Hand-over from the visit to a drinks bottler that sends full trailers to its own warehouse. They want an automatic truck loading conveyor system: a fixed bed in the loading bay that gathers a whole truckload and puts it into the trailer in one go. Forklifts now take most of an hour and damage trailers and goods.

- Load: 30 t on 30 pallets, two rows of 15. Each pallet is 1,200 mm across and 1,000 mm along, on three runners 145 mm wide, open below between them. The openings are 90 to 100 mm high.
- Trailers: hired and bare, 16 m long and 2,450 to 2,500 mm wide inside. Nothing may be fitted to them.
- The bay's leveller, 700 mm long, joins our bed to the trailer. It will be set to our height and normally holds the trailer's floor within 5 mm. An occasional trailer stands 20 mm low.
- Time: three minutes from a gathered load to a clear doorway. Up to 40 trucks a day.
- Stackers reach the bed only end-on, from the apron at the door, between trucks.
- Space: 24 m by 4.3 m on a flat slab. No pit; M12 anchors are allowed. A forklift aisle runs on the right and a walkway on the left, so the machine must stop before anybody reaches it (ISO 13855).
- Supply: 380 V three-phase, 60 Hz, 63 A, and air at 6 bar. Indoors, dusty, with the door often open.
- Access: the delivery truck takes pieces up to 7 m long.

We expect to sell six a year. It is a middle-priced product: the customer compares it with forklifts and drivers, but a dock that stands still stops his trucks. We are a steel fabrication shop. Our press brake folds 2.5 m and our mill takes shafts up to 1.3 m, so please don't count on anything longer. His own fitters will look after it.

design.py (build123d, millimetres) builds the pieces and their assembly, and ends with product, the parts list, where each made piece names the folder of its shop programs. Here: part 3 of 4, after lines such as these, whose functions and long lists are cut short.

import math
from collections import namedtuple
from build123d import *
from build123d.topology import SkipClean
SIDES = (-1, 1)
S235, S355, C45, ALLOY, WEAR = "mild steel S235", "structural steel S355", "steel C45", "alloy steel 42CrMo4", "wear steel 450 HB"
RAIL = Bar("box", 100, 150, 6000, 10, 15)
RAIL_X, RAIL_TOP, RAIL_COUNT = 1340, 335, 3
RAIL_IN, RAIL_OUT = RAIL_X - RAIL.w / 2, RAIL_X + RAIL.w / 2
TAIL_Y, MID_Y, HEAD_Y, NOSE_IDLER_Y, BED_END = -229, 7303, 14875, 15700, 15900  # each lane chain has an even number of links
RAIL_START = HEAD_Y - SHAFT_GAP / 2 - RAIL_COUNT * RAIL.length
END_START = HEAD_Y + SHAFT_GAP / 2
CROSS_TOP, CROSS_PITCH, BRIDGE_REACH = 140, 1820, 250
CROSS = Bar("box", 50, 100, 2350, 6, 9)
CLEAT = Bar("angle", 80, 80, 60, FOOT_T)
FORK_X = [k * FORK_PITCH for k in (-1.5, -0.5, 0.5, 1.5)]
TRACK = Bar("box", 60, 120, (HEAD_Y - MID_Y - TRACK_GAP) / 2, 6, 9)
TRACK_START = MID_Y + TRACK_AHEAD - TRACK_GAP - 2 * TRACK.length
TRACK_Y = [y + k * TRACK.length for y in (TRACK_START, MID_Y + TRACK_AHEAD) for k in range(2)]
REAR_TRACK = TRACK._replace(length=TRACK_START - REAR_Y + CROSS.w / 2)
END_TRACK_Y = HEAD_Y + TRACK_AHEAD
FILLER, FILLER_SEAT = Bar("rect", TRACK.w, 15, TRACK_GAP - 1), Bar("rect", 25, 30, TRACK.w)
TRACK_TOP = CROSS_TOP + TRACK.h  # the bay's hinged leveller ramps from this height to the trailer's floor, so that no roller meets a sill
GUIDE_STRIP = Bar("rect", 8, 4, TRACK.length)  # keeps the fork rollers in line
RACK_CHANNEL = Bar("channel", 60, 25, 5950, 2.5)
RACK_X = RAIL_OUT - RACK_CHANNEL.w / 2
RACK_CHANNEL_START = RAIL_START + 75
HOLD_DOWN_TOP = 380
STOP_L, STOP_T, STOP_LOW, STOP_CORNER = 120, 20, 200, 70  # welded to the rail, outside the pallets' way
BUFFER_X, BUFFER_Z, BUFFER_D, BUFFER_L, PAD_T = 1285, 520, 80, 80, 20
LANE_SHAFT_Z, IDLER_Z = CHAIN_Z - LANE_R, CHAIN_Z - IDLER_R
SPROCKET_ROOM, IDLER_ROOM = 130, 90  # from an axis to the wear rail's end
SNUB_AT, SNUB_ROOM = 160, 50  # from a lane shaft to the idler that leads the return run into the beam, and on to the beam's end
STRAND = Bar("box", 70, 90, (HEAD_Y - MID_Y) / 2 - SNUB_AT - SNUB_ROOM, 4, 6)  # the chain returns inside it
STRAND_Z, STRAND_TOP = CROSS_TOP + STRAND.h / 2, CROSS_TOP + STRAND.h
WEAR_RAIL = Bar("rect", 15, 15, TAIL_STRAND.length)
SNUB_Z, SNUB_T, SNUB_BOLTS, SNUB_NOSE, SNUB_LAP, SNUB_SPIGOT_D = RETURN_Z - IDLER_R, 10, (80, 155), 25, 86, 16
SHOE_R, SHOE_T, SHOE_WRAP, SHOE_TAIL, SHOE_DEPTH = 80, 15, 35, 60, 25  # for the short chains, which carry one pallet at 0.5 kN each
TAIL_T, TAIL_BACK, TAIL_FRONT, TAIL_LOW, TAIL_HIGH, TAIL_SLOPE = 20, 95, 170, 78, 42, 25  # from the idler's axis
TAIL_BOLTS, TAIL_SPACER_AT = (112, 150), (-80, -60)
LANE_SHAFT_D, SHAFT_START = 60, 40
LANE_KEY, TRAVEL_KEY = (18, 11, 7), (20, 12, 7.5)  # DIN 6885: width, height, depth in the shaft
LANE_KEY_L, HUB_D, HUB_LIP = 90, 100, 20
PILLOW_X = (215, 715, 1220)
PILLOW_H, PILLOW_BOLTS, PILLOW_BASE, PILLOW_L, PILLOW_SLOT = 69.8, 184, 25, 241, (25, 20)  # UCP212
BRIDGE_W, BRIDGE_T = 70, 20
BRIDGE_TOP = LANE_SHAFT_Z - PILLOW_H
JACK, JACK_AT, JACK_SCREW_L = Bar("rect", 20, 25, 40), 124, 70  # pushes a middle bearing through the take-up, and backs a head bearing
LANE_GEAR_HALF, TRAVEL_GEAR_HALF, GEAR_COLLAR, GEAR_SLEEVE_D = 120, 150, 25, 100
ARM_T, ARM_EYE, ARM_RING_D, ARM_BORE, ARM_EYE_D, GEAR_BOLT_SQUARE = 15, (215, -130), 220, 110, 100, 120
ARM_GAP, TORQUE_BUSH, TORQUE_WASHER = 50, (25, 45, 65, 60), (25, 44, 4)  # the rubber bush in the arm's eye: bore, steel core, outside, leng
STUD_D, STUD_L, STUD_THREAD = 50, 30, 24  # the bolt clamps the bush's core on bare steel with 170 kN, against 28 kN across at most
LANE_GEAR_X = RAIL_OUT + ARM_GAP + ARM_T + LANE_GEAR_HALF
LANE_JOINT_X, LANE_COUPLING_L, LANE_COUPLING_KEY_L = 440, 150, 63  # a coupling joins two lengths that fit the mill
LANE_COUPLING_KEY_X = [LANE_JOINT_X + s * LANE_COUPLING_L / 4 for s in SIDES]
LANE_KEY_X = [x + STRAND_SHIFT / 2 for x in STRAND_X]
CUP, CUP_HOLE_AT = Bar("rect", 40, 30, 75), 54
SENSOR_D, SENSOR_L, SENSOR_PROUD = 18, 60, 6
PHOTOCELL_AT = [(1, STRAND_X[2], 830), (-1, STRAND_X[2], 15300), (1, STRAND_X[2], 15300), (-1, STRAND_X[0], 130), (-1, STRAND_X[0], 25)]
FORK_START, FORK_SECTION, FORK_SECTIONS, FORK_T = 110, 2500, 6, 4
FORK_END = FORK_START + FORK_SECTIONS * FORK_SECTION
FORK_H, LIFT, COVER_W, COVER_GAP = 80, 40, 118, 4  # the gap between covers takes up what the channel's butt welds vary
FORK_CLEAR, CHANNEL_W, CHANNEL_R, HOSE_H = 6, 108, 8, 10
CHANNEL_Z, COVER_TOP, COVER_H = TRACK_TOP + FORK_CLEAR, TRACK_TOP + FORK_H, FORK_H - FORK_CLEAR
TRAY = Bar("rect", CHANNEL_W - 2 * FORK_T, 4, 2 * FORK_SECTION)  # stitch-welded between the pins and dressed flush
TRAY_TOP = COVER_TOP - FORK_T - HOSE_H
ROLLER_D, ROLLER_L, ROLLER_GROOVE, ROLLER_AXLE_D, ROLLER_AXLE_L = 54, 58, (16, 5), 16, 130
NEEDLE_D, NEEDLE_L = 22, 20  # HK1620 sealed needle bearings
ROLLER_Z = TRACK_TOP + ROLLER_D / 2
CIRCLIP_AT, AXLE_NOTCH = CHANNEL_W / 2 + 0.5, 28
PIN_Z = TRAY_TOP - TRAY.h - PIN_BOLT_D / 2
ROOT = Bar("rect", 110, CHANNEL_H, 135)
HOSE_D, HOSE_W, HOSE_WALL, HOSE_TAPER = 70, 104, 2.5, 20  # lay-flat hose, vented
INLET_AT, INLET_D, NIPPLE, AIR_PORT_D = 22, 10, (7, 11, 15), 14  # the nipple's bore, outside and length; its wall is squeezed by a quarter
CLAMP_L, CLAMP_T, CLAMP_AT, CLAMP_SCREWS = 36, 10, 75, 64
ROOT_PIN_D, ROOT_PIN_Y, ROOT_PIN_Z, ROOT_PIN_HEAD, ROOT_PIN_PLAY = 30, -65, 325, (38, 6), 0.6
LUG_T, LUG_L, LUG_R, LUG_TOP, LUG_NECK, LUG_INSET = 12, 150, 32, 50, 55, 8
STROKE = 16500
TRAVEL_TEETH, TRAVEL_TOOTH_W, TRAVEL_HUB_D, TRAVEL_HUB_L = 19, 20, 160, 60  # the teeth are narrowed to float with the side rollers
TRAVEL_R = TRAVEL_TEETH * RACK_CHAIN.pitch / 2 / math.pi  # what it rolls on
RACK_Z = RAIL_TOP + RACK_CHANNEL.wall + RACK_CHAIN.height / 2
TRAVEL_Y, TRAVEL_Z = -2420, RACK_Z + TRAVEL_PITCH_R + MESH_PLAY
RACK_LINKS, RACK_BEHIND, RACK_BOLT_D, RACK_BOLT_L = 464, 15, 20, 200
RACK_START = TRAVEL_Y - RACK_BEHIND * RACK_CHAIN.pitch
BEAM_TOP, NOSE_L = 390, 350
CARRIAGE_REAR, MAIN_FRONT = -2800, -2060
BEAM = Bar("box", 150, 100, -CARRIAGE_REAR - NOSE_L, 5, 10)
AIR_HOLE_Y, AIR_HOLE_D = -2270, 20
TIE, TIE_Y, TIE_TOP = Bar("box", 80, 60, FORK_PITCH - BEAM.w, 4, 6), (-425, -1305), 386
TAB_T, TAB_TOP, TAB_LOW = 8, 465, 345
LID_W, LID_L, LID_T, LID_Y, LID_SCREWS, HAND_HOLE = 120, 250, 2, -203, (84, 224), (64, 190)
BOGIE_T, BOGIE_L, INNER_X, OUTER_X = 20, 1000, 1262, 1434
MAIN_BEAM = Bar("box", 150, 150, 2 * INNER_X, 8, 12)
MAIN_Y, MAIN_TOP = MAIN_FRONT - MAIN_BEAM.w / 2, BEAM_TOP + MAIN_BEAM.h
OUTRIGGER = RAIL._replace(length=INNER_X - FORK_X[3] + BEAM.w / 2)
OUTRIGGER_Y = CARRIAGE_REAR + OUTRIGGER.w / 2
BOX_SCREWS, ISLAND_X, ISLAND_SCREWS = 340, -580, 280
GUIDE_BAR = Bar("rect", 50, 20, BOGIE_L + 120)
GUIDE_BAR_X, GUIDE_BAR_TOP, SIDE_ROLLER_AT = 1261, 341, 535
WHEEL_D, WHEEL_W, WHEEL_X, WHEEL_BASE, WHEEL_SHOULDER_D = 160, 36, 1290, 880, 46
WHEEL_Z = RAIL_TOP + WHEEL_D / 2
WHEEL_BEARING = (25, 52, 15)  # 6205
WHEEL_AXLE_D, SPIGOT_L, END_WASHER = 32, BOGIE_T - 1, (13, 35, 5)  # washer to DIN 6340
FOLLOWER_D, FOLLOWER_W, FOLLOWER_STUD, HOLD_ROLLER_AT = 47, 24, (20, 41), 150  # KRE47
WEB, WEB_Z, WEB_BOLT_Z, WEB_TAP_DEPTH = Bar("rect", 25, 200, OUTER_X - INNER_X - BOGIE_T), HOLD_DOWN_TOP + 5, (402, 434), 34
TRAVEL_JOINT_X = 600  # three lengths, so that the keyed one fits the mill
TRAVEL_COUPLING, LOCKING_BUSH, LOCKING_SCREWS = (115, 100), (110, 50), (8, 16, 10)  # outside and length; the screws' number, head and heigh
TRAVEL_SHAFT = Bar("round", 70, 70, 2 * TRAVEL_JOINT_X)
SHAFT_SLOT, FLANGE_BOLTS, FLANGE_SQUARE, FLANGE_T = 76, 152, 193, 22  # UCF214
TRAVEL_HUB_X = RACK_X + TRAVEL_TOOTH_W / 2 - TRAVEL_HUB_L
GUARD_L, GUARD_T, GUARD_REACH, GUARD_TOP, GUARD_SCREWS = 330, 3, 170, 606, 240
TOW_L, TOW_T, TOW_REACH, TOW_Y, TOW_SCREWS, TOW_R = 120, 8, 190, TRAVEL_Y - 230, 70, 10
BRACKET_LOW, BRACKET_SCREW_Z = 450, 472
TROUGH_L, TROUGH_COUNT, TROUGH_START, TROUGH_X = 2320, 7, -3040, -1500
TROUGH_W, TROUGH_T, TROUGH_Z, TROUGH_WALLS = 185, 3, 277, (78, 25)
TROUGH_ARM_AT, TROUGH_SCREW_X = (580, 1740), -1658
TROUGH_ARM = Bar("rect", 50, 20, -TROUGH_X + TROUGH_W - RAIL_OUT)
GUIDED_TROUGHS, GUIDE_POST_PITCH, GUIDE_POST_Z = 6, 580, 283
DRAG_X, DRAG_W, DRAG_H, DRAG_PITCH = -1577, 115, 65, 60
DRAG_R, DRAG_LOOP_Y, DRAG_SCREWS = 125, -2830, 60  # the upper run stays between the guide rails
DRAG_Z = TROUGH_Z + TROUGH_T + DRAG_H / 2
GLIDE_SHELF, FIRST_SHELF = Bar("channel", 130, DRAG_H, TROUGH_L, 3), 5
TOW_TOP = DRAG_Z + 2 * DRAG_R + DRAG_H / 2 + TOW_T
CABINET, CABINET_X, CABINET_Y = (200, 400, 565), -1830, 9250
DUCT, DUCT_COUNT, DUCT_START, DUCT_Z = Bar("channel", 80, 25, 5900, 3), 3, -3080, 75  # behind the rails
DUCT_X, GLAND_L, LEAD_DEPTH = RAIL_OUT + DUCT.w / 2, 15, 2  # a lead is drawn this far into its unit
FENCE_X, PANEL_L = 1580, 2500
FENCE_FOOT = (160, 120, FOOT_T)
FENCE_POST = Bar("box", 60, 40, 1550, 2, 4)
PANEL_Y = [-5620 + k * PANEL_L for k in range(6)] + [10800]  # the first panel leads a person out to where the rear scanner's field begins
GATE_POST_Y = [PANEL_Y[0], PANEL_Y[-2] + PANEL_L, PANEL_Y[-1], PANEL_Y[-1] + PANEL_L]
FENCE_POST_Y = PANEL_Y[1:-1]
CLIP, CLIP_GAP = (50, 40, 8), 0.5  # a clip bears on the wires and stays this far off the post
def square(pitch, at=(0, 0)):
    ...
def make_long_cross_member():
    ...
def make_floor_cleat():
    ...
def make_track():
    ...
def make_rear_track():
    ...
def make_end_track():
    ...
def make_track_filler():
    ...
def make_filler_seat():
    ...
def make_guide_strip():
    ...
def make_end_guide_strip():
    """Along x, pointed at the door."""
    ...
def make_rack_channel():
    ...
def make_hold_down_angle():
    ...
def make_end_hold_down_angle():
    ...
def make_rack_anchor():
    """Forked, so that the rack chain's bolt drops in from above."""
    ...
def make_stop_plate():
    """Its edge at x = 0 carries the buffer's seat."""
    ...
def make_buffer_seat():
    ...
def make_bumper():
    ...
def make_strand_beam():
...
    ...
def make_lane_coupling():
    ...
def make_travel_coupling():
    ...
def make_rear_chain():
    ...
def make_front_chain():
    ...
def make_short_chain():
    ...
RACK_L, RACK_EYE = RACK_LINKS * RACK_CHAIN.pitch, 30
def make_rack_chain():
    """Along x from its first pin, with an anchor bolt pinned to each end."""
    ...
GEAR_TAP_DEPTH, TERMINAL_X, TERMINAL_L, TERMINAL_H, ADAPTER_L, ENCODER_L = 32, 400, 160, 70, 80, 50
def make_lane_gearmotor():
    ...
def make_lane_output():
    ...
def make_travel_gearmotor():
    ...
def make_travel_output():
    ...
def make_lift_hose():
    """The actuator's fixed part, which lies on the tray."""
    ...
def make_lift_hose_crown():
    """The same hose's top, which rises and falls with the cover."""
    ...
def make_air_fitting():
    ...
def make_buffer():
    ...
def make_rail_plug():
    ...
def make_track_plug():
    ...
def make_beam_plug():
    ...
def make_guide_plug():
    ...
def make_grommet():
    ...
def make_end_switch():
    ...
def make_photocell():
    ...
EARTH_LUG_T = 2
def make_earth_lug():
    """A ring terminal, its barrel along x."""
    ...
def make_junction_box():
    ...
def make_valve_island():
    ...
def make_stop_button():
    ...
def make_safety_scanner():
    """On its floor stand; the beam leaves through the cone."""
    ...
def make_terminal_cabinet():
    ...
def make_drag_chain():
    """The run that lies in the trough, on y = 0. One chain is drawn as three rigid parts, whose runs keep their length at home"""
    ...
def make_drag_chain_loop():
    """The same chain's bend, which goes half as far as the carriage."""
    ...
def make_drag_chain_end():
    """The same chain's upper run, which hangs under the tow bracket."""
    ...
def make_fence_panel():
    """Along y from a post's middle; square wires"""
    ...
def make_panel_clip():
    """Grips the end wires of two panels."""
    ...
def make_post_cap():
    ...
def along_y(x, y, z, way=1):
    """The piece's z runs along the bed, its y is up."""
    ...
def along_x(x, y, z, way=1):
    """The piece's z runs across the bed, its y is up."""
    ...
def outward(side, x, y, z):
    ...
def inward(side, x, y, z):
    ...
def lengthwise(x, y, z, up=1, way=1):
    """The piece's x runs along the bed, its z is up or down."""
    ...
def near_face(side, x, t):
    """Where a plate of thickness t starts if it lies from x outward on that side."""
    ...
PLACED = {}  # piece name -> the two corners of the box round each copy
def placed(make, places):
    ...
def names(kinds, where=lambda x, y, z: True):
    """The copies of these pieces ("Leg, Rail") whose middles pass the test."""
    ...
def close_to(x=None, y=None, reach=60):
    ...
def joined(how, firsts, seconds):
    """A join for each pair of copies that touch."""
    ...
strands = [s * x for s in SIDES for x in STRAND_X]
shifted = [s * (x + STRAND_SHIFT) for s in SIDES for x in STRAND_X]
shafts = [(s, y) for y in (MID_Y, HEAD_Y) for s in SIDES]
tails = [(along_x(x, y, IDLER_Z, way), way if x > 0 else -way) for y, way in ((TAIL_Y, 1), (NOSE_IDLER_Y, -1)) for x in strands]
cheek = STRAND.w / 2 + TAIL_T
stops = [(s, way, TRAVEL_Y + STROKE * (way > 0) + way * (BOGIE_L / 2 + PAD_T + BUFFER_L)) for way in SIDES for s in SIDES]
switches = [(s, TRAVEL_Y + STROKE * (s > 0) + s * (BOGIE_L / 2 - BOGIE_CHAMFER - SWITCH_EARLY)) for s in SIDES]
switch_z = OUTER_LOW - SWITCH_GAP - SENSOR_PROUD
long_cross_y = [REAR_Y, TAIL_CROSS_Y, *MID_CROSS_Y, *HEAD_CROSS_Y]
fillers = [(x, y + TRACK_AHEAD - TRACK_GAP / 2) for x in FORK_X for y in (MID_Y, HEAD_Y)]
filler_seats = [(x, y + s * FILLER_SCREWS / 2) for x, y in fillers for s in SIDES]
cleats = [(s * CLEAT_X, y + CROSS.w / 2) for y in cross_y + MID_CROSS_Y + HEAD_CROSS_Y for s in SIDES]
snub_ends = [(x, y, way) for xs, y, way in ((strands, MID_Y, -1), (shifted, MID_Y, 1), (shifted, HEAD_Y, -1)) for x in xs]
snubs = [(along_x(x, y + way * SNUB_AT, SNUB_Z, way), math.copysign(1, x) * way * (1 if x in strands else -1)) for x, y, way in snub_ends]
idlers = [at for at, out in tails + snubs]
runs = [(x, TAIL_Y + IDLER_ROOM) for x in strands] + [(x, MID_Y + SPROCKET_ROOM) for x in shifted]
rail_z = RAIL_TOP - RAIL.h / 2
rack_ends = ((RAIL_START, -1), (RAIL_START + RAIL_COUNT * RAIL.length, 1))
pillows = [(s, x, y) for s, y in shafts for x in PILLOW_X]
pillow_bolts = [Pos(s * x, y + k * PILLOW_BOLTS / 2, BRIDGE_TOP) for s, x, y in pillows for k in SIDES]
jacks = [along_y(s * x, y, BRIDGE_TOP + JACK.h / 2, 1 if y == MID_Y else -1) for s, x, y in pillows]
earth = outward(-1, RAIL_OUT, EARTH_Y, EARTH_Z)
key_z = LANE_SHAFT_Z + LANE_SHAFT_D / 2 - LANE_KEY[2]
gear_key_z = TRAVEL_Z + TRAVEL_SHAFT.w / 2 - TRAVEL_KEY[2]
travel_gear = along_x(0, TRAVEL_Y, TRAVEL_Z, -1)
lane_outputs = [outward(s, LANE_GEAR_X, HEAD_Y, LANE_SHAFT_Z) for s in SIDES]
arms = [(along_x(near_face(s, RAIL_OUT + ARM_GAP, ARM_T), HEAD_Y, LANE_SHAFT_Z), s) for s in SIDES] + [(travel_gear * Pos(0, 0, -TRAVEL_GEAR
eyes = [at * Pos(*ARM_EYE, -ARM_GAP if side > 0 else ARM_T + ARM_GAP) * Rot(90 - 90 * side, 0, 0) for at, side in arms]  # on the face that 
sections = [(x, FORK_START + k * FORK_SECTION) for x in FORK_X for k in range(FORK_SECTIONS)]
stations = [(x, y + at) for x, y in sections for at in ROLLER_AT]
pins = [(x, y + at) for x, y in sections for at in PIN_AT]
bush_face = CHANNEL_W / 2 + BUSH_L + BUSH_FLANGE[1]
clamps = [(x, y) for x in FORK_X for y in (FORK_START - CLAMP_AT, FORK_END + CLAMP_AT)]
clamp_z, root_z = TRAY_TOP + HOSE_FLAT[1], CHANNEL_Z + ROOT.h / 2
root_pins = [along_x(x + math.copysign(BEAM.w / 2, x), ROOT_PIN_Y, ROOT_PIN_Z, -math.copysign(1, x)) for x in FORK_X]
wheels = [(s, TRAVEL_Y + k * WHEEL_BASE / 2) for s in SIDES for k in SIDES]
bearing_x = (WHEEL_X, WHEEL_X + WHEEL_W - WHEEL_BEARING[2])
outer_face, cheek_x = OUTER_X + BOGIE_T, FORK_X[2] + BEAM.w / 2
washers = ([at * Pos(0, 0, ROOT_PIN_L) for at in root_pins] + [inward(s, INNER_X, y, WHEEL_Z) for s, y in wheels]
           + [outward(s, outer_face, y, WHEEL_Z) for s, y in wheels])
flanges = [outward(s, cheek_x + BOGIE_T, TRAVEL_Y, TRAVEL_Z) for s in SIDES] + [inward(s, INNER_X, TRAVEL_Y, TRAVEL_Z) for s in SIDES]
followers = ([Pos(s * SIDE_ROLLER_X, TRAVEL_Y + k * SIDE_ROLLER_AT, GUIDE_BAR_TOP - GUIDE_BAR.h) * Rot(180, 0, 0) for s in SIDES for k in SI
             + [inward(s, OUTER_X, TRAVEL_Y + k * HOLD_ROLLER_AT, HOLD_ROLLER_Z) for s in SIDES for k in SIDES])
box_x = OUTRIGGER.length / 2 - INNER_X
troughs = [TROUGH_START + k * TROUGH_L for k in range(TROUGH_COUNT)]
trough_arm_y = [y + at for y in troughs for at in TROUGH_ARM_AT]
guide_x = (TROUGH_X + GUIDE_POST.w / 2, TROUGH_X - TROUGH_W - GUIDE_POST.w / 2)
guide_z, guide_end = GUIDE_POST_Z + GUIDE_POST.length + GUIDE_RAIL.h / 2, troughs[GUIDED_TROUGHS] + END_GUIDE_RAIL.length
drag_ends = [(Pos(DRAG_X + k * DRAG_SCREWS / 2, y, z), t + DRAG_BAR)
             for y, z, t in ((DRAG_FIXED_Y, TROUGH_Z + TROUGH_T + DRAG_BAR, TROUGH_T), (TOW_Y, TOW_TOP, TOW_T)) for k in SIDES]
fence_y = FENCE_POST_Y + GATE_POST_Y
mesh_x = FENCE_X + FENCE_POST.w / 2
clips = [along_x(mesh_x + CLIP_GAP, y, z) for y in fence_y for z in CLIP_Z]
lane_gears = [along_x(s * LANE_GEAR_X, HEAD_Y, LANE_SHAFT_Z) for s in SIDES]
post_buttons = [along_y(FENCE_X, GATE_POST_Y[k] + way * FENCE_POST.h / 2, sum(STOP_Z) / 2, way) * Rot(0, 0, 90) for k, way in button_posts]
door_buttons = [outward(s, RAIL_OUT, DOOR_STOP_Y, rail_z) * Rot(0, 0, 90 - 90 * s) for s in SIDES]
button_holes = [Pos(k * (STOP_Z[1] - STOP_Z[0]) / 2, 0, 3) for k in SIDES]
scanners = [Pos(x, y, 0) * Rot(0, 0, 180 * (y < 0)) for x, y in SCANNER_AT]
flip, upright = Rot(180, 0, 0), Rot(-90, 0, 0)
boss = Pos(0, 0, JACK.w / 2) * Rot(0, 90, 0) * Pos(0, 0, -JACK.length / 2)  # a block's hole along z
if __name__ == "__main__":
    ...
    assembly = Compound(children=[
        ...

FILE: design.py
        *placed(make_long_cross_member, [along_x(-RAIL_IN, y, CROSS_TOP - CROSS.h / 2) for y in long_cross_y]),  # Long cross member
        *placed(make_floor_cleat, [along_x(x - CLEAT.length / 2, y, 0) for x, y in cleats]),  # Floor cleat
        *placed(make_track, [along_y(x, y, TRACK_TOP - TRACK.h / 2) for x in FORK_X for y in TRACK_Y]),  # Track
        *placed(make_rear_track, [along_y(x, TRACK_START, TRACK_TOP - TRACK.h / 2, -1) for x in FORK_X]),  # Rear track
        *placed(make_end_track, [along_y(x, END_TRACK_Y, TRACK_TOP - TRACK.h / 2) for x in FORK_X]),  # End track
        *placed(make_filler_seat, [along_x(x - FILLER_SEAT.length / 2, y, TRACK_TOP - FILLER.h - FILLER_SEAT.h / 2) for x, y in filler_seats]),  # Filler seat
        *placed(make_track_filler, [along_y(x, y - FILLER.length / 2, TRACK_TOP - FILLER.h / 2) for x, y in fillers]),  # Track filler
        *placed(make_filler_screw, [Pos(x, y, TRACK_TOP) for x, y in filler_seats]),  # Filler screw
        *placed(make_guide_strip, [along_y(x, y, TRACK_TOP + GUIDE_STRIP.h / 2) for x in FORK_X for y in TRACK_Y]),  # Guide strip
        *placed(make_end_guide_strip, [lengthwise(x, END_TRACK_Y, TRACK_TOP) for x in FORK_X]),  # End guide strip
        *placed(make_rack_channel, [along_y(s * RACK_X, RACK_CHANNEL_START + k * RACK_CHANNEL.length, RAIL_TOP) for s in SIDES for k in range(RAIL_COUNT)]),  # Rack channel
        *placed(make_hold_down_angle, [along_y(s * RAIL_OUT, RAIL_START + (k + (s < 0)) * RAIL.length, HOLD_DOWN_TOP, s) * Rot(0, 0, 180) for s in SIDES for k in range(RAIL_COUNT)]),  # Hold down angle
        *placed(make_end_hold_down_angle, [along_y(s * RAIL_OUT, END_START if s > 0 else BED_END, HOLD_DOWN_TOP, s) * Rot(0, 0, 180) for s in SIDES]),  # End hold down angle
        *placed(make_rack_anchor, [along_y(s * RACK_X, y, RAIL_TOP, -way) for s in SIDES for y, way in rack_ends]),  # Rack anchor
        *placed(make_rack_chain, [along_x(s * RACK_X, RACK_START, RACK_Z) for s in SIDES]),  # Rack chain
        *placed(make_rack_nut, [along_y(s * RACK_X, y + way * k * HEXAGON[20][2], RACK_Z, way) for k in range(2) for s in SIDES for y, way in rack_ends]),  # Rack nut
        *placed(make_stop_plate, [along_x(s * (RAIL_IN - STOP_T / 2) - way * STOP_T / 2, y + way * PAD_T, STOP_LOW, way) for s, way, y in stops]),  # Stop plate
        *placed(make_buffer_seat, [along_y(s * BUFFER_X, y, BUFFER_Z, way) for s, way, y in stops]),  # Buffer seat
        *placed(make_rail_plug, [along_y(s * RAIL_X, y, rail_z, way) for y, way in ((RAIL_START, -1), (BED_END, 1)) for s in SIDES]
                + [inward(s, INNER_X - OUTRIGGER.length, OUTRIGGER_Y, BEAM_TOP + OUTRIGGER.h / 2) for s in SIDES]),  # Rail plug
        *placed(make_track_plug, [along_y(x, TRACK_START - REAR_TRACK.length, TRACK_TOP - TRACK.h / 2, -1) for x in FORK_X]),  # Track plug
        *placed(make_buffer, [along_y(s * BUFFER_X, y, BUFFER_Z, -way) for s, way, y in stops]),  # Buffer
        *placed(make_end_switch, [Pos(s * (RAIL_OUT + CUP_HOLE_AT), y, switch_z) for s, y in switches]),  # End switch
        *placed(make_tail_beam, [along_y(x, y, STRAND_Z) for x, y in runs[:6]]),  # Tail beam
        *placed(make_strand_beam, [along_y(x, y + way * (SNUB_AT + SNUB_ROOM), STRAND_Z, way) for x, y, way in snub_ends]),  # Strand beam
        *placed(make_short_beam, [along_y(x, NOSE_IDLER_Y - IDLER_ROOM, STRAND_Z, -1) for x in strands]),  # Short beam
        *placed(make_beam_sleeve, [at * Pos(u, 0, -STRAND.w / 2) for at, out in tails for u in TAIL_BOLTS]),  # Beam sleeve

        *placed(make_return_shoe, [along_x(x + SHOE_T / 2, HEAD_Y + SPROCKET_ROOM, CROSS_TOP, -1) for x in strands]),  # Return shoe
        *placed(make_wear_rail, [along_y(x, y + k * WEAR_RAIL.length, STRAND_TOP + WEAR_RAIL.h / 2) for x, y in runs for k in range(2)]),  # Wear rail
        *placed(make_short_wear_rail, [along_y(x, HEAD_Y + SPROCKET_ROOM, STRAND_TOP + WEAR_RAIL.h / 2) for x in strands]),  # Short wear rail
        *placed(make_sensor_block, [outward(s, x + STRAND.w / 2, y, STRAND_TOP - CUP.h / 2) for s, x, y in PHOTOCELL_AT]
                + [outward(s, RAIL_OUT, y, switch_z - CUP.h / 2) for s, y in switches]),  # Sensor block
        *placed(make_photocell, [Pos(s * (x + STRAND.w / 2 + CUP_HOLE_AT), y, STRAND_TOP) for s, x, y in PHOTOCELL_AT]),  # Photocell
        *placed(make_tail_plate, [at * Pos(0, 0, near_face(out, STRAND.w / 2, TAIL_T)) for at, out in tails]),  # Tail plate
        *placed(make_tapped_tail_plate, [at * Pos(0, 0, near_face(-out, STRAND.w / 2, TAIL_T)) for at, out in tails]),  # Tapped tail plate
        *placed(make_tail_bolt, [at * Pos(u, 0, out * cheek) * Rot(90 - 90 * out, 0, 0) for at, out in tails for u in TAIL_BOLTS]),  # Tail bolt
        *placed(make_tail_spacer, [at * Pos(*TAIL_SPACER_AT, -STRAND.w / 2) for at, out in tails]),  # Tail spacer
        *placed(make_spacer_screw, [at * Pos(*TAIL_SPACER_AT, out * cheek) * Rot(90 - 90 * out, 0, 0) for at, out in tails]),  # Spacer screw
        *placed(make_tail_axle, [at * Pos(0, 0, -cheek) for at, out in tails]),  # Tail axle
        *placed(make_draw_screw, [at * Pos(-TAIL_BACK, 0, k * (cheek - TAIL_T / 2)) * Rot(0, -90, 0) for at, out in tails for k in SIDES]),  # Draw screw
        *placed(make_snub_plate, [at * Pos(0, 0, near_face(out, STRAND.w / 2, SNUB_T)) for at, out in snubs]),  # Snub plate
        *placed(make_tapped_snub_plate, [at * Pos(0, 0, near_face(-out, STRAND.w / 2, SNUB_T)) for at, out in snubs]),  # Tapped snub plate
        *placed(make_snub_axle, [at * Pos(0, 0, -SNUB_AXLE_L / 2) for at, out in snubs]),  # Snub axle
        *placed(make_snub_bolt, [at * Pos(u, IDLER_Z - SNUB_Z, out * SNUB_AXLE_L / 2) * Rot(90 - 90 * out, 0, 0) for at, out in snubs for u in SNUB_BOLTS]),  # Snub bolt
        *placed(make_idler_sleeve, idlers),  # Idler sleeve
        *placed(make_idler, idlers),  # Idler
        *placed(make_bearing_bridge, [Pos(s * x, y, BRIDGE_TOP - BRIDGE_T) for s, x, y in pillows]),  # Bearing bridge
        *placed(make_pillow_block, [outward(s, x, y, LANE_SHAFT_Z) for s, x, y in pillows]),  # Pillow block
        *placed(make_pillow_insert, [outward(s, x, y, LANE_SHAFT_Z) for s, x, y in pillows]),  # Pillow insert
        *placed(make_bearing_washer, [at * Pos(0, 0, z) for z in (PILLOW_BASE, -BRIDGE_T - BEARING_WASHER[2]) for at in pillow_bolts]),  # Bearing washer
        *placed(make_bearing_bolt, [at * Pos(0, 0, PILLOW_BASE + BEARING_WASHER[2]) for at in pillow_bolts]),  # Bearing bolt
        *placed(make_bearing_nut, [at * Pos(0, 0, -BRIDGE_T - BEARING_WASHER[2]) * flip for at in pillow_bolts]),  # Bearing nut
        *placed(make_jack_block, [at * Pos(0, 0, JACK_AT) * boss for at in jacks]),  # Jack block
        *placed(make_jack_nut, [at * Pos(0, 0, JACK_AT + JACK.w) for at in jacks]),  # Jack nut
        *placed(make_jack_screw, [at * Pos(0, 0, PILLOW_L / 2 + JACK_SCREW_L) for at in jacks]),  # Jack screw
        *placed(make_middle_shaft, [outward(s, SHAFT_START, MID_Y, LANE_SHAFT_Z) for s in SIDES]),  # Middle shaft
        *placed(make_inner_shaft, [outward(s, SHAFT_START, HEAD_Y, LANE_SHAFT_Z) for s in SIDES]),  # Inner shaft
        *placed(make_head_shaft, [outward(s, LANE_JOINT_X, HEAD_Y, LANE_SHAFT_Z) for s in SIDES]),  # Head shaft
        *placed(make_lane_coupling, [outward(s, LANE_JOINT_X, HEAD_Y, LANE_SHAFT_Z) for s in SIDES]),  # Lane coupling
        *placed(make_coupling_key, [outward(s, x, HEAD_Y, key_z) for s in SIDES for x in LANE_COUPLING_KEY_X]),  # Coupling key
        *placed(make_lane_key, [outward(s, x, y, key_z) for s, y in shafts for x in LANE_KEY_X]),  # Lane key
        *placed(make_drive_key, [outward(s, LANE_GEAR_X, HEAD_Y, key_z) for s in SIDES]),  # Drive key
        *placed(make_double_sprocket, [outward(s, x, y, LANE_SHAFT_Z) for s, y in shafts for x in LANE_KEY_X]),  # Double sprocket
        *placed(make_rear_chain, [along_x(x, 0, 0) for x in strands]),  # Rear chain
        *placed(make_front_chain, [along_x(x, 0, 0) for x in shifted]),  # Front chain
        *placed(make_short_chain, [along_x(x, 0, 0) for x in strands]),  # Short chain
        *placed(make_lane_gearmotor, lane_gears),  # Lane gearmotor
        *placed(make_lane_output, lane_outputs),  # Lane output
        *placed(make_torque_arm, [at for at, side in arms]),  # Torque arm
        *placed(make_torque_stud, eyes[:2]),  # Torque stud
        *placed(make_torque_block, eyes[2:]),  # Torque block
        *placed(make_torque_bush, [at * Pos(0, 0, STUD_L) for at in eyes]),  # Torque bush
        *placed(make_torque_washer, [at * Pos(0, 0, STUD_L + TORQUE_BUSH[3]) for at in eyes]),  # Torque washer
        *placed(make_torque_bolt, [at * Pos(0, 0, STUD_L + TORQUE_BUSH[3] + TORQUE_WASHER[2]) for at in eyes]),  # Torque bolt
        *placed(make_fork_channel, [lengthwise(x, y, CHANNEL_Z) for x, y in sections]),  # Fork channel
        *placed(make_hose_tray, [along_y(x, y, TRAY_TOP - TRAY.h / 2) for x, y in sections[::2]]),  # Hose tray
        *placed(make_fork_root, [along_y(x, FORK_START - ROOT.length, root_z) for x in FORK_X]),  # Fork root
        *placed(make_root_lug, [along_x(x + near_face(s, ROOT.w / 2, LUG_T), ROOT_PIN_Y, ROOT_PIN_Z) for x in FORK_X for s in SIDES]),  # Root lug
        *placed(make_fork_tip, [along_y(x, FORK_END, root_z) for x in FORK_X]),  # Fork tip
        *placed(make_fork_roller, [along_x(x - ROLLER_L / 2, y, ROLLER_Z) for x, y in stations]),  # Fork roller
        *placed(make_needle_bearing, [along_x(x + near_face(s, ROLLER_L / 2 - NEEDLE_L, NEEDLE_L), y, ROLLER_Z) for x, y in stations for s in SIDES]),  # Needle bearing
        *placed(make_roller_axle, [along_x(x - ROLLER_AXLE_L / 2, y, ROLLER_Z) for x, y in stations]),  # Roller axle
        *placed(make_axle_circlip, [along_x(x + s * CIRCLIP_AT, y, ROLLER_Z, s) for x, y in stations for s in SIDES]),  # Axle circlip
        *placed(make_lift_hose, [lengthwise(x, FORK_START, TRAY_TOP) for x in FORK_X]),  # Lift hose
        *placed(make_lift_hose_crown, [lengthwise(x, FORK_START, TRAY_TOP) for x in FORK_X]),  # Lift hose crown
        *placed(make_hose_clamp, [Pos(x, y, clamp_z) for x, y in clamps]),  # Hose clamp
        *placed(make_clamp_screw, [Pos(x + hole.x, y, clamp_z + CLAMP_T) for x, y in clamps for hole in CLAMP_HOLES]),  # Clamp screw
        *placed(make_air_fitting, [along_y(x, FORK_START - ROOT.length, root_z, -1) for x in FORK_X]),  # Air fitting
        *placed(make_fork_cover, [lengthwise(x, y + COVER_GAP / 2, COVER_TOP, -1) for x, y in sections]),  # Fork cover
        *placed(make_guide_bush, [along_x(x + s * CHANNEL_W / 2, y, PIN_Z, s) for x, y in pins for s in SIDES]),  # Guide bush
        *placed(make_guide_pin, [along_x(x + bush_face, y, PIN_Z) for x, y in pins]),  # Guide pin
        *placed(make_guide_nut, [along_x(x - bush_face, y, PIN_Z, -1) for x, y in pins]),  # Guide nut
        *placed(make_root_pin, root_pins),  # Root pin
        *placed(make_carriage_beam, [along_y(x, CARRIAGE_REAR, BEAM_TOP - BEAM.h / 2) for x in FORK_X]),  # Carriage beam
        *placed(make_beam_plug, [along_y(x, CARRIAGE_REAR, BEAM_TOP - BEAM.h / 2, -1) for x in FORK_X]),  # Beam plug
        *placed(make_grommet, [Pos(x, AIR_HOLE_Y, BEAM_TOP) for x in FORK_X]),  # Grommet
        *placed(make_nose, [lengthwise(x, -NOSE_L, BEAM_TOP, -1) for x in FORK_X]),  # Nose
        *placed(make_nose_tab, [along_y(x, TAB_T, TAB_LOW, -1) for x in FORK_X]),  # Nose tab
        *placed(make_nose_lid, [lengthwise(x, LID_Y, BEAM_TOP) for x in FORK_X]),  # Nose lid
        *placed(make_lid_screw, [Pos(x + v, LID_Y + u, BEAM_TOP + LID_T) for x in FORK_X for u, v in LID_HOLES]),  # Lid screw
        *placed(make_tie, [along_x(x + BEAM.w / 2, y, TIE_TOP - TIE.h / 2) for x in FORK_X[:3] for y in TIE_Y]),  # Tie
        *placed(make_main_beam, [along_x(-INNER_X, MAIN_Y, BEAM_TOP + MAIN_BEAM.h / 2)]),  # Main beam
        *placed(make_outrigger, [inward(s, INNER_X, OUTRIGGER_Y, BEAM_TOP + OUTRIGGER.h / 2) for s in SIDES]),  # Outrigger
        *placed(make_bearing_cheek, [along_x(near_face(s, cheek_x, BOGIE_T), TRAVEL_Y, TRAVEL_Z) for s in SIDES]),  # Bearing cheek
        *placed(make_inner_bogie_plate, [along_x(near_face(s, INNER_X, BOGIE_T), TRAVEL_Y, TRAVEL_Z) for s in SIDES]),  # Inner bogie plate
        *placed(make_outer_bogie_plate, [along_x(near_face(s, OUTER_X, BOGIE_T), TRAVEL_Y, TRAVEL_Z) for s in SIDES]),  # Outer bogie plate
        *placed(make_bogie_web, [outward(s, INNER_X + BOGIE_T, TRAVEL_Y + k * HOLD_ROLLER_AT, WEB_Z + WEB.h / 2) for s in SIDES for k in SIDES]),  # Bogie web
        *placed(make_web_bolt, [outward(s, outer_face, TRAVEL_Y + k * HOLD_ROLLER_AT, z) for s in SIDES for k in SIDES for z in WEB_BOLT_Z]),  # Web bolt
        *placed(make_guide_bar, [along_y(s * GUIDE_BAR_X, TRAVEL_Y + s * GUIDE_BAR.length / 2, GUIDE_BAR_TOP - GUIDE_BAR.h / 2, -s) for s in SIDES]),  # Guide bar
        *placed(make_bumper, [along_y(s * BUFFER_X, TRAVEL_Y + way * BOGIE_L / 2, BUFFER_Z, way) for s, way, y in stops]),  # Bumper
        *placed(make_cam_follower, followers),  # Cam follower
        *placed(make_follower_nut, [at * Pos(0, 0, -BOGIE_T) * flip for at in followers]),  # Follower nut
        *placed(make_wheel, [outward(s, WHEEL_X, y, WHEEL_Z) for s, y in wheels]),  # Wheel
        *placed(make_wheel_outer_ring, [outward(s, x, y, WHEEL_Z) for s, y in wheels for x in bearing_x]),  # Wheel outer ring
        *placed(make_wheel_inner_ring, [outward(s, x, y, WHEEL_Z) for s, y in wheels for x in bearing_x]),  # Wheel inner ring
        *placed(make_bearing_spacer, [outward(s, WHEEL_X + WHEEL_BEARING[2], y, WHEEL_Z) for s, y in wheels]),  # Bearing spacer
        *placed(make_wheel_spacer, [outward(s, INNER_X + BOGIE_T, y, WHEEL_Z) for s, y in wheels]),  # Wheel spacer
        *placed(make_wheel_axle, [outward(s, AXLE_START, y, WHEEL_Z) for s, y in wheels]),  # Wheel axle
        *placed(make_axle_washer, washers),  # Axle washer
        *placed(make_axle_bolt, [at * Pos(0, 0, END_WASHER[2]) for at in washers]),  # Axle bolt
        *placed(make_travel_shaft, [along_x(-TRAVEL_SHAFT.length / 2, TRAVEL_Y, TRAVEL_Z)]),  # Travel shaft
        *placed(make_pinion_shaft, [outward(s, TRAVEL_JOINT_X, TRAVEL_Y, TRAVEL_Z) for s in SIDES]),  # Pinion shaft
        *placed(make_travel_coupling, [outward(s, TRAVEL_JOINT_X - TRAVEL_COUPLING[1] / 2, TRAVEL_Y, TRAVEL_Z) for s in SIDES]),  # Travel coupling
        *placed(make_gear_key, [along_x(0, TRAVEL_Y, gear_key_z)]),  # Gear key
        *placed(make_locking_bush, [outward(s, TRAVEL_HUB_X + TRAVEL_HUB_L - LOCKING_BUSH[1], TRAVEL_Y, TRAVEL_Z) for s in SIDES]),  # Locking bush
        *placed(make_travel_sprocket, [outward(s, TRAVEL_HUB_X, TRAVEL_Y, TRAVEL_Z) for s in SIDES]),  # Travel sprocket
        *placed(make_travel_gearmotor, [travel_gear]),  # Travel gearmotor
        *placed(make_travel_output, [travel_gear]),  # Travel output
        *placed(make_flange_bearing, flanges),  # Flange bearing
        *placed(make_flange_insert, flanges),  # Flange insert
        *placed(make_flange_bolt, [at * Pos(x, y, ARM_T * (side < 0)) * Rot(90 + 90 * side, 0, 0) for at, side in arms for x, y in square(GEAR_BOLT_SQUARE)]
                + [at * Pos(x, y, FLANGE_T) for at in flanges for x, y in square(FLANGE_BOLTS)]),  # Flange bolt
        *placed(make_hub_screw, [Pos(s * x, y, key_z + LANE_KEY[1] + HUB_SCREW_L) for s, y in shafts for x in LANE_KEY_X + LANE_COUPLING_KEY_X * (y == HEAD_Y)]),  # Hub screw
        *placed(make_collar_screw, [Pos(s * (x + PILLOW_INSERT[2]), y, LANE_SHAFT_Z + LANE_SHAFT_D / 2 + 8) for s, x, y in pillows]
                + [at * Pos(0, TRAVEL_SHAFT.w / 2 + 8, FLANGE_INSERT[2]) * upright for at in flanges]
                + [at * Pos(-d / 2 - 8, 0, half + GEAR_COLLAR / 2) * Rot(0, -90, 0)
                   for at, d, half in [(at, LANE_SHAFT_D, LANE_GEAR_HALF) for at in lane_outputs] + [(travel_gear, TRAVEL_SHAFT.w, TRAVEL_GEAR_HALF)]]),  # Collar screw
        *placed(make_sprocket_guard, [lengthwise(s * (outer_face + GUARD_T), TRAVEL_Y, GUARD_TOP, -1, s) for s in SIDES]),  # Sprocket guard
        *placed(make_tow_bracket, [lengthwise(-outer_face, TOW_Y, TOW_TOP, -1)]),  # Tow bracket
        *placed(make_bracket_bolt, [outward(s, outer_face + GUARD_T, TRAVEL_Y + k * GUARD_SCREWS / 2, BRACKET_SCREW_Z) for s in SIDES for k in SIDES]
                + [outward(-1, outer_face + TOW_T, TOW_Y + k * TOW_SCREWS / 2, BRACKET_SCREW_Z) for k in SIDES]),  # Bracket bolt
        *placed(make_junction_box, [Pos(box_x, OUTRIGGER_Y, MAIN_TOP)]),  # Junction box
        *placed(make_valve_island, [Pos(ISLAND_X, MAIN_Y, MAIN_TOP)]),  # Valve island
        *placed(make_trough_arm, [outward(-1, RAIL_OUT, y, TROUGH_Z - TROUGH_ARM.h / 2) for y in trough_arm_y]),  # Trough arm
        *placed(make_trough, [lengthwise(TROUGH_MIDDLE, y, TROUGH_Z) for y in troughs]),  # Trough
        *placed(make_glide_shelf, [along_y(DRAG_X, y, DRAG_Z + DRAG_H / 2) * Rot(0, 0, 180) for y in troughs[FIRST_SHELF:]]),  # Glide shelf
        *placed(make_guide_post, [Pos(x, y, GUIDE_POST_Z) for x in guide_x for y in range(TROUGH_START + GUIDE_POST_PITCH // 2, guide_end, GUIDE_POST_PITCH)]),  # Guide post
        *placed(make_guide_rail, [along_y(x, y, guide_z) for x in guide_x for y in troughs[:GUIDED_TROUGHS]]),  # Guide rail
        *placed(make_end_guide_rail, [along_y(x, troughs[GUIDED_TROUGHS], guide_z) for x in guide_x]),  # End guide rail
        *placed(make_guide_plug, [along_y(x, y, guide_z, way) for y, way in ((TROUGH_START, -1), (guide_end, 1)) for x in guide_x]),  # Guide plug
        *placed(make_drag_chain, [along_x(DRAG_X, 0, DRAG_Z)]),  # Drag chain
        *placed(make_drag_chain_loop, [along_x(DRAG_X, 0, DRAG_Z)]),  # Drag chain loop
        *placed(make_drag_chain_end, [along_x(DRAG_X, 0, DRAG_Z)]),  # Drag chain end
        *placed(make_drag_chain_screw, [at for at, grip in drag_ends]),  # Drag chain screw
        *placed(make_drag_chain_nut, [at * Pos(0, 0, -grip) * flip for at, grip in drag_ends]),  # Drag chain nut
        *placed(make_mounting_screw, [Pos(TROUGH_SCREW_X, y, TROUGH_Z + TROUGH_T) for y in trough_arm_y]
                + [Pos(box_x + k * BOX_SCREWS / 2, OUTRIGGER_Y, MAIN_TOP + 3) for k in SIDES]
                + [Pos(ISLAND_X + k * ISLAND_SCREWS / 2, MAIN_Y, MAIN_TOP + 3) for k in SIDES]),  # Mounting screw
        *placed(make_terminal_cabinet, [Pos(CABINET_X, CABINET_Y, 0)]),  # Terminal cabinet
        *placed(make_earth_boss, [earth * boss]),  # Earth boss
        *placed(make_earth_lug, [earth * Pos(0, 0, JACK.w)]),  # Earth lug
        *placed(make_earth_bolt, [earth * Pos(0, 0, JACK.w + EARTH_LUG_T)]),  # Earth bolt
        *placed(make_cable_duct, [along_y(s * DUCT_X, DUCT_START + k * DUCT.length, DUCT_Z) for s in SIDES for k in range(DUCT_COUNT)]),  # Cable duct
        *placed(make_fence_foot, [Pos(FENCE_X, y, 0) for y in fence_y]),  # Fence foot
        *placed(make_fence_post, [Pos(FENCE_X, y, FENCE_FOOT[2]) for y in FENCE_POST_Y]),  # Fence post
        *placed(make_gate_post, [Pos(FENCE_X, y, FENCE_FOOT[2]) for y in GATE_POST_Y]),  # Gate post
        *placed(make_post_cap, [Pos(FENCE_X, y, FENCE_FOOT[2] + FENCE_POST.length) for y in fence_y]),  # Post cap
        *placed(make_fence_panel, [Pos(mesh_x, y, 0) for y in PANEL_Y]),  # Fence panel
        *placed(make_panel_clip, clips),  # Panel clip
        *placed(make_safety_scanner, scanners),  # Safety scanner
        *placed(make_stop_button, post_buttons + door_buttons),  # Stop button
        *placed(make_button_screw, [at * hole for at in door_buttons for hole in button_holes]),  # Button screw
        *placed(make_tapping_screw, [at * Pos(0, 0, CLIP[2]) for at in clips] + [at * hole for at in post_buttons for hole in button_holes]),  # Tapping screw
    ])

    BLUE, ORANGE, YELLOW, GREY, ZINC, BRIGHT, DARK = "#17568f paint", "#f8700c paint", "#ecc80e paint", "#9a9fa3 paint", "zinc steel", "steel", "blackened steel"

    def made(kinds, material, finish):
        return {kind: {"folder": kind.lower().replace(" ", "_"), "material": material, "finish": finish} for kind in kinds.split(", ")}

    def bought(kinds, name, finish, material="steel", **more):
        return {kind: {"bought": name, "finish": finish, "material": material, **more} for kind in kinds.split(", ")}

    def thread(d, pitch, start, end, male=False):
        return {"male": male, "d": d, "pitch": pitch, "from": list(start), "to": list(end)}

    def gear_threads(half):
        return [thread(16, 2, (x, y, s * half), (x, y, s * (half - GEAR_TAP_DEPTH))) for s in SIDES for x, y in square(GEAR_BOLT_SQUARE)]

    def collar_thread(d, half):
        return [thread(8, 1.25, (-GEAR_SLEEVE_D / 2, 0, half + GEAR_COLLAR / 2), (-d / 2, 0, half + GEAR_COLLAR / 2))]

    def sleeve_threads(d, outside, length):
        return [thread(10, 1.5, (0, outside / 2, s * length / 4), (0, d / 2 + 5, s * length / 4)) for s in SIDES]

    barrel_thread = [thread(SENSOR_D, 1, (0, 0, 0), (0, 0, -SENSOR_L), True)]
    LANE_UNIT = "helical-bevel geared brake motor 5.5 kW 380 V 1750 rpm 85:1, hollow shaft 60, with encoder"
    TRAVEL_UNIT = "helical-bevel geared brake motor 11 kW 380 V 1750 rpm 85:1, hollow shaft 70, with encoder"
    pieces = {
        **made("Rail, Rail end, Leg, Cross member, Long cross member, Track, Rear track, End track, Tail beam, Strand beam, Short beam, Bearing bridge, "
               "Rack anchor, Torque stud, Jack block, Pallet guide, Track filler, Filler seat", S355, BLUE),
        **made("Foot plate, Floor cleat, Rack channel, Beam sleeve, Sensor block, Trough arm, Guide strip, End guide strip, Cable duct", S235, BLUE),
        **made("Wear rail, Short wear rail, Earth boss", S355, BRIGHT),
        **made("Return shoe", WEAR, BRIGHT),
        **made("Hold down angle, End hold down angle, Stop plate, Buffer seat, Carriage beam, Tie, Main beam, Outrigger, Bearing cheek, Inner bogie plate, "
               "Outer bogie plate, Bogie web, Guide bar, Bumper, Torque arm, Torque block", S355, ORANGE),
        **made("Nose, Nose tab, Sprocket guard, Tow bracket, Trough, Glide shelf, Guide post, Guide rail, End guide rail", S235, ORANGE),
        **made("Tail plate, Tapped tail plate, Tail spacer, Fork cover, Hose clamp, Nose lid, Bearing spacer, Wheel spacer", S235, ZINC),
        **made("Snub plate, Tapped snub plate", S355, ZINC),
        **made("Hose tray", S235, GREY),

        **made("Fork channel, Fork root, Root lug, Fork tip", S355, GREY),  # zinc-rich paint: the welded length fits no galvanising bath
        **made("Tail axle, Snub axle, Root pin, Guide bush", C45, ZINC),
        **made("Wheel, Wheel axle", C45, DARK),
        **made("Fork roller", ALLOY, DARK),
        **made("Middle shaft, Inner shaft, Head shaft, Travel shaft, Pinion shaft", ALLOY, BRIGHT),
        **made("Fence foot, Fence post, Gate post", S235, YELLOW),
        **{kind: {"bought": size} for kind, size in {
            "Bearing bolt": "ISO4017 M16x70", "Bearing washer": "ISO7089 M16", "Bearing nut": "ISO4032 M16", "Jack screw": "ISO4017 M12x70", "Jack nut": "ISO4035 M12",
            "Earth bolt": "ISO4017 M12x20", "Flange bolt": "ISO4017 M16x40", "Torque bolt": "ISO4017 M24x90", "Torque washer": "ISO7089 M24",
            "Tail bolt": "ISO4017 M12x110", "Snub bolt": "ISO4017 M10x90", "Web bolt": "ISO4017 M12x45",
            "Draw screw": "ISO4017 M8x110", "Spacer screw": "ISO4762 M8x110", "Axle bolt": "ISO4017 M12x25", "Bracket bolt": "ISO4017 M10x20",
            "Mounting screw": "ISO4762 M8x16", "Drag chain screw": "ISO4762 M8x25", "Drag chain nut": "ISO7040 M8", "Button screw": "ISO4762 M6x12",
            "Lid screw": "ISO7380 M5x8", "Clamp screw": "ISO10642 M8x25", "Filler screw": "ISO10642 M8x25",
            "Tapping screw": "TAPPING 6.3x19", "Hub screw": "ISO4026 M10x16", "Collar screw": "ISO4026 M8x8", "Rack nut": "ISO4032 M20",
            "Follower nut": "ISO4032 M20x1.5", "Guide pin": "ISO4017 M8x140", "Guide nut": "ISO7040 M8"}.items()},
        **bought("Wheel inner ring, Wheel outer ring", "deep groove ball bearing 6205-2RS, sealed and greased", BRIGHT),
        **bought("Axle washer", "heavy hardened washer DIN 6340 M12", ZINC),
        **bought("Lane key", "parallel key DIN 6885 A 18 x 11 x 90", BRIGHT),
        **bought("Drive key", "parallel key DIN 6885 A 18 x 11 x 200", BRIGHT),
        **bought("Coupling key", "parallel key DIN 6885 A 18 x 11 x 63", BRIGHT),
        **bought("Gear key", "parallel key DIN 6885 A 20 x 12 x 320", BRIGHT),
        **bought("Roller axle", "induction-hardened and ground precision shaft 42CrMo4 QT, 16 h5 x 130, chamfered, with two DIN 471 grooves", BRIGHT),
        **bought("Axle circlip", "circlip DIN 471 16 x 1", ZINC, "spring steel", flexible=True),
        **bought("Torque bush", "rubber-metal torque arm bush 25 x 65 x 60", DARK, grams=800),
        **bought("Needle bearing", "drawn cup needle bearing HK1620-2RS, sealed and greased", BRIGHT, grams=18),
        **bought("Cam follower", "cam follower KRE47 with eccentric sleeve, sealed", BRIGHT, grams=410, threads=[thread(20, 1.5, (0, 0, -19), (0, 0, -FOLLOWER_STUD[1]), True)]),
        **bought("Pillow block", "pillow block bearing UCP212", "#39597a paint", "cast iron", grams=3400),
        **bought("Pillow insert", "pillow block bearing UCP212", BRIGHT, grams=1500,
                 threads=[thread(8, 1.25, (0, LANE_SHAFT_D / 2 + 8, PILLOW_INSERT[2]), (0, LANE_SHAFT_D / 2, PILLOW_INSERT[2]))]),
        **bought("Flange bearing", "flange bearing UCF214", "#39597a paint", "cast iron", grams=4000),
        **bought("Flange insert", "flange bearing UCF214", BRIGHT, grams=2100,
                 threads=[thread(8, 1.25, (0, TRAVEL_SHAFT.w / 2 + 8, FLANGE_INSERT[2]), (0, TRAVEL_SHAFT.w / 2, FLANGE_INSERT[2]))]),
        **bought("Double sprocket", "double single sprocket 16B-1, 17 hardened teeth, bore 60 with keyway", DARK,
                 threads=[thread(10, 1.5, (0, HUB_D / 2, 0), (0, LANE_SHAFT_D / 2 + 4.4, 0))]),
        **bought("Travel sprocket", "sprocket 24B-1, 19 hardened teeth 20 wide, plain bore 110", DARK),
        **bought("Locking bush", "keyless locking assembly 70 x 110 x 50, 6000 N m", BRIGHT),
        **bought("Lane coupling", "rigid sleeve coupling, bore 60 with keyway", DARK, threads=sleeve_threads(LANE_SHAFT_D, HUB_D, LANE_COUPLING_L)),
        **bought("Travel coupling", "keyless rigid shaft coupling, bore 70, 5500 N m", DARK),
        **bought("Idler, Idler sleeve", "idler sprocket 16B-1, 12 teeth, on two sealed ball bearings", DARK),
        **bought("Rear chain", "roller chain 16B-1, 608 links, in matched sets of three", BRIGHT, grams=41700),
        **bought("Front chain", "roller chain 16B-1, 614 links, in matched sets of three", BRIGHT, grams=42100),
        **bought("Short chain", "roller chain 16B-1, 80 links", BRIGHT, grams=5500),
        **bought("Rack chain", "roller chain 24B-1, 464 links, in a pair matched within 1 mm, with two M20 anchor bolts", DARK, grams=127000,
                 threads=[thread(RACK_BOLT_D, 2.5, (x + way * (RACK_EYE + RACK_BOLT_L), 0, 0), (x + way * (RACK_EYE + 20), 0, 0), True) for x, way in ((0, -1), (RACK_L, 1))]),
        **bought("Lane gearmotor", LANE_UNIT, ORANGE, "cast iron", grams=172000, threads=gear_threads(LANE_GEAR_HALF)),
        **bought("Lane output", LANE_UNIT, BRIGHT, grams=13500, threads=collar_thread(LANE_SHAFT_D, LANE_GEAR_HALF)),
        **bought("Travel gearmotor", TRAVEL_UNIT, "#5d6870 paint", "cast iron", grams=266000, threads=gear_threads(TRAVEL_GEAR_HALF)),
        **bought("Travel output", TRAVEL_UNIT, BRIGHT, grams=13000, threads=collar_thread(TRAVEL_SHAFT.w, TRAVEL_GEAR_HALF)),
        **bought("Lift hose, Lift hose crown", "lay-flat pneumatic lifting hose actuator 70 mm, 6 bar, with inlet nipple", "black rubber", "rubber NBR", tube=HOSE_D),
        **bought("Air fitting", "push-in air fitting for 12 mm tube, M14 x 1.5, with sealing ring", "chrome", "brass", threads=[thread(AIR_PORT_D, 1.5, (0, 0, 0), (0, 0, -10), True)]),
        **bought("Buffer", "rubber buffer 80 x 80 with M12 stud", "black rubber", "rubber NR", threads=[thread(12, 1.75, (0, 0, 0), (0, 0, -14), True)]),
        **bought("Rail plug", "ribbed tube plug 150 x 100 x 10", "black plastic", "HDPE"),
        **bought("Track plug", "ribbed tube plug 120 x 60 x 6", "black plastic", "HDPE"),
        **bought("Beam plug", "ribbed tube plug 150 x 100 x 5", "black plastic", "HDPE"),
        **bought("Guide plug", "ribbed tube plug 16 x 16 x 1.5", "#f8700c plastic", "HDPE"),
        **bought("Grommet", "grommet for a 20 mm hole and a 12 mm tube", "black rubber", "rubber NBR"),
        **bought("Post cap", "post cap 60 x 40", "black plastic", "PVC"),
        **bought("End switch", "inductive proximity sensor M18, 24 V, range 8 mm", "chrome", "brass", grams=70, threads=barrel_thread),
        **bought("Photocell", "diffuse photocell M18, 24 V", "black plastic", "PBT", grams=40, threads=barrel_thread),
        **bought("Earth lug", "tinned ring terminal for 16 mm2, M12", "zinc steel", "copper"),
        **bought("Safety scanner", "safety laser scanner 24 V, protective field 9 m over 275 degrees, on its floor stand", "#ecc80e paint", "aluminium", grams=3000),
        **bought("Stop button", "emergency stop button in a box, 24 V, two channels", "#c0281e plastic", "PC", grams=250),
        **bought("Junction box", "junction box IP65 with 32 A motor terminals and 24 V fieldbus module", "light grey paint", grams=5000),
        **bought("Valve island", "valve island 24 V: four holding lift valves, each with 3 bar regulator, exhaust ejector, pressure sensor and lockable hand valve that shuts off and vents its outlet", "light grey paint", "aluminium", grams=3600),
        **bought("Terminal cabinet", "terminal cabinet IP54 with 380 V 32 A sockets, 24 V terminals, emergency stop button and air filter regulator", "#4a525c paint", grams=24000),
        **bought("Drag chain, Drag chain loop, Drag chain end", "gliding drag chain 100 x 50 inside, pitch 60, radius 125, 12 m", "black plastic", "PA6-GF30"),
        **bought("Panel clip", "fixing clip for welded mesh panels", "#ecc80e plastic", "PA6"),
        **bought("Fence panel", "welded mesh fence panel 2500 x 1550, wire 3, three ribs", YELLOW),
    }

    lane = {-1: "left", 1: "right"}
    fork_joints = [f"lift {k + 1}" for k in range(len(FORK_X))]
    turning = "Double sprocket, Lane key, Pillow insert, Hub screw, Collar screw"
    on_shaft = {(s, y): lambda cx, cy, cz, s=s, y=y: s * cx > 0 and abs(cy - y) < 300 for s, y in shafts}
    at_carriage = lambda x, y, z: abs(y - TRAVEL_Y) < 600 and z > GUIDE_POST_Z + 10
    bodies = {
        "frame": names("Rail"),
        "carriage": names("Carriage beam, Nose, Nose tab, Nose lid, Lid screw, Tie, Main beam, Outrigger, Bearing cheek, Inner bogie plate, Outer bogie plate, Bogie web, "
                          "Web bolt, Guide bar, Bumper, Torque block, Cam follower, Follower nut, Wheel inner ring, Bearing spacer, Wheel spacer, Wheel axle, Axle washer, Axle bolt, "
                          "Travel gearmotor, Flange bearing, Sprocket guard, Tow bracket, Bracket bolt, Junction box, Valve island, Drag chain end, Beam plug, Grommet, Root pin, "
                          "Fork channel, Hose tray, Fork root, Root lug, Fork tip, Fork roller, Needle bearing, Roller axle, Lift hose, Hose clamp, Clamp screw, Air fitting, "
                          "Axle circlip, Guide bush, Guide pin, Guide nut")
        + names("Torque arm, Torque bush, Torque washer, Torque bolt, Flange bolt, Mounting screw, Drag chain screw, Drag chain nut", at_carriage) + names("Rail plug")[4:],
        "drag chain bend": names("Drag chain loop"),
        "travel shaft": names("Travel shaft, Pinion shaft, Travel coupling, Gear key, Locking bush, Travel sprocket, Travel output, Flange insert") + names("Collar screw", at_carriage),
        **{f"wheel {k + 1}": names("Wheel, Wheel outer ring", close_to(s * WHEEL_X, y)) for k, (s, y) in enumerate(wheels)},
        **{f"cover {k + 1}": names("Fork cover, Lift hose crown", close_to(x)) for k, x in enumerate(FORK_X)},
        **{f"{lane[s]} head shaft": names(f"Head shaft, Inner shaft, Lane coupling, Coupling key, Drive key, Lane output, {turning}", on_shaft[s, HEAD_Y]) for s in SIDES},
        **{f"{lane[s]} middle shaft": names(f"Middle shaft, {turning}", on_shaft[s, MID_Y]) for s in SIDES},
        **{f"idler {k + 1}": [f"Idler-{k + 1}"] for k in range(len(idlers))},
    }

    # MIG fillet welds; lengths of one line are butt-welded and dressed flush
    crossing, tracks, beams = "Cross member, Long cross member", "Track, Rear track, End track", "Tail beam, Strand beam, Short beam"
    joins = [join for pair in [
        ("Foot plate", "Leg"), ("Leg", "Rail, Rail end, Long cross member, Torque stud, Cable duct, Earth boss"),
        ("Rail", "Rail, Rack channel, Rack anchor, Trough arm, Stop plate, Sensor block"), ("Stop plate", "Buffer seat"),
        ("Cable duct", "Cable duct"), ("Rail end", "End hold down angle, Pallet guide"), (crossing, f"Floor cleat, Bearing bridge, {tracks}, {beams}"), (tracks, f"{tracks}, Filler seat"),
        ("Bearing bridge", "Jack block"), (beams, f"{beams}, Sensor block, Beam sleeve, Return shoe"),
        ("Fork channel", "Fork channel, Fork root, Fork tip"), ("Hose tray", "Hose tray, Fork root, Fork tip"), ("Fork root", "Root lug"),
        ("Carriage beam", "Nose, Tie, Main beam, Outrigger, Bearing cheek, Torque block"), ("Nose", "Nose tab"), ("Main beam", "Bearing cheek"),
        ("Inner bogie plate", "Main beam, Outrigger, Guide bar, Bumper, Bogie web"), ("Guide post", "Trough, Guide rail, End guide rail"),
        ("Fence foot", "Fence post, Gate post"),
    ] for join in joined("weld", *pair)]
    joins += [[f"{strip}-{k + 1}", f"{base}-{k + 1}", "weld"] for strip, base in (
        ("Hold down angle", "Rail"), ("Guide strip", "Track"), ("End guide strip", "End track"), ("Short wear rail", "Short beam")) for k in range(len(PLACED[strip]))]
    joins += [[rail, *names(beams, close_to((low[0] + high[0]) / 2, (low[1] + high[1]) / 2, 45)), "weld"] for rail, (low, high) in zip(names("Wear rail"), PLACED["Wear rail"])]
    joins += [[f"Fork channel-{k + 1}", f"Hose tray-{k // 2 + 1}", "weld"] for k in range(len(sections))]
    joins += [[shelf, f"Trough-{FIRST_SHELF + k + 1}", "weld"] for k, shelf in enumerate(names("Glide shelf"))]
    joins += [join for pair in [("Fork channel", "Roller axle"), ("Fork roller", "Needle bearing"), ("Wheel", "Wheel outer ring"), ("Torque arm", "Torque bush"),
                                ("Post cap", "Fence post, Gate post"), ("Rail plug", "Rail, Rail end, Outrigger"),
                                ("Track plug", "Rear track"), ("Beam plug", "Carriage beam"), ("Guide plug", "Guide rail, End guide rail")] for join in joined("press", *pair)]
    joins += [join for pair in [("Panel clip", "Fence panel"), ("Travel coupling", "Travel shaft, Pinion shaft"), ("Locking bush", "Pinion shaft, Travel sprocket")]
              for join in joined("clamp", *pair)]
    joins += [[cover, f"Lift hose crown-{k + 1}", "rests"] for k, x in enumerate(FORK_X) for cover in names("Fork cover", close_to(x))]

    def hinge(name, on, moves, x, y, z):
        return {"name": name, "type": "hinge", "on": on, "moves": moves, "at": [x, y, z], "axis": [-1, 0, 0]}

    joints = [
        {"name": "travel", "type": "slide", "on": "frame", "moves": "carriage", "at": [0, TRAVEL_Y, WHEEL_Z], "axis": [0, 1, 0], "range": [0, STROKE]},
        {"name": "drag chain bend", "type": "slide", "on": "frame", "moves": "drag chain bend", "at": [DRAG_X, DRAG_LOOP_Y, DRAG_Z], "axis": [0, 1, 0], "range": [0, STROKE / 2],
         "after": {"travel": STROKE}},  # the carriage draws it along at half its own speed
        *[{"name": name, "type": "slide", "on": "carriage", "moves": f"cover {k + 1}", "at": [FORK_X[k], (FORK_START + FORK_END) / 2, PIN_Z], "axis": [0, 0, 1], "range": [0, LIFT]}
          for k, name in enumerate(fork_joints)],
        *[hinge(f"{lane[s]} lane", "frame", f"{lane[s]} head shaft", s * PILLOW_X[1], HEAD_Y, LANE_SHAFT_Z) for s in SIDES],
        *[hinge(f"{lane[s]} middle shaft", "frame", f"{lane[s]} middle shaft", s * PILLOW_X[1], MID_Y, LANE_SHAFT_Z) for s in SIDES],
        *[hinge(f"idler {k + 1}", "frame", f"idler {k + 1}", *at.position) for k, at in enumerate(idlers)],
        hinge("travel shaft", "carriage", "travel shaft", 0, TRAVEL_Y, TRAVEL_Z),
        *[hinge(f"wheel {k + 1}", "carriage", f"wheel {k + 1}", s * (WHEEL_X + WHEEL_W / 2), y, WHEEL_Z) for k, (s, y) in enumerate(wheels)],
    ]

    def sprocket(x, y):
        return names("Double sprocket", close_to(x, y))[0]

    couples = [
        {"follows": "travel shaft", "drive": "travel", "ratio": math.degrees(1 / TRAVEL_R), "between": ["Travel sprocket-1", "Rack chain-1"]},
        *[{"follows": f"{lane[math.copysign(1, x)]} middle shaft", "drive": f"{lane[math.copysign(1, x)]} lane", "between": [sprocket(x, MID_Y), sprocket(x, HEAD_Y)],
           "belt": f"Front chain-{k + 1}"} for k, x in enumerate(shifted)],
        *[{"follows": f"idler {k + 1}", "drive": f"{lane[math.copysign(1, x)]} middle shaft", "between": [f"Idler-{k + 1}", sprocket(x, MID_Y)], "belt": f"Rear chain-{k + 1}"}
          for k, x in enumerate(strands)],
        *[{"follows": f"idler {k + 7}", "drive": f"{lane[math.copysign(1, x)]} lane", "between": [f"Idler-{k + 7}", sprocket(x, HEAD_Y)], "belt": f"Short chain-{k + 1}"}
          for k, x in enumerate(strands)],
        *[{"follows": f"idler {k}", "drive": f"{lane[math.copysign(1, x)]} {'middle shaft' if y == MID_Y else 'lane'}", "between": [f"Idler-{k}", sprocket(x, y)],
           "belt": names("Rear chain, Front chain", close_to(x, reach=10))[0], "crossed": True} for k, (x, y, way) in enumerate(snub_ends, len(tails) + 1)],
    ]
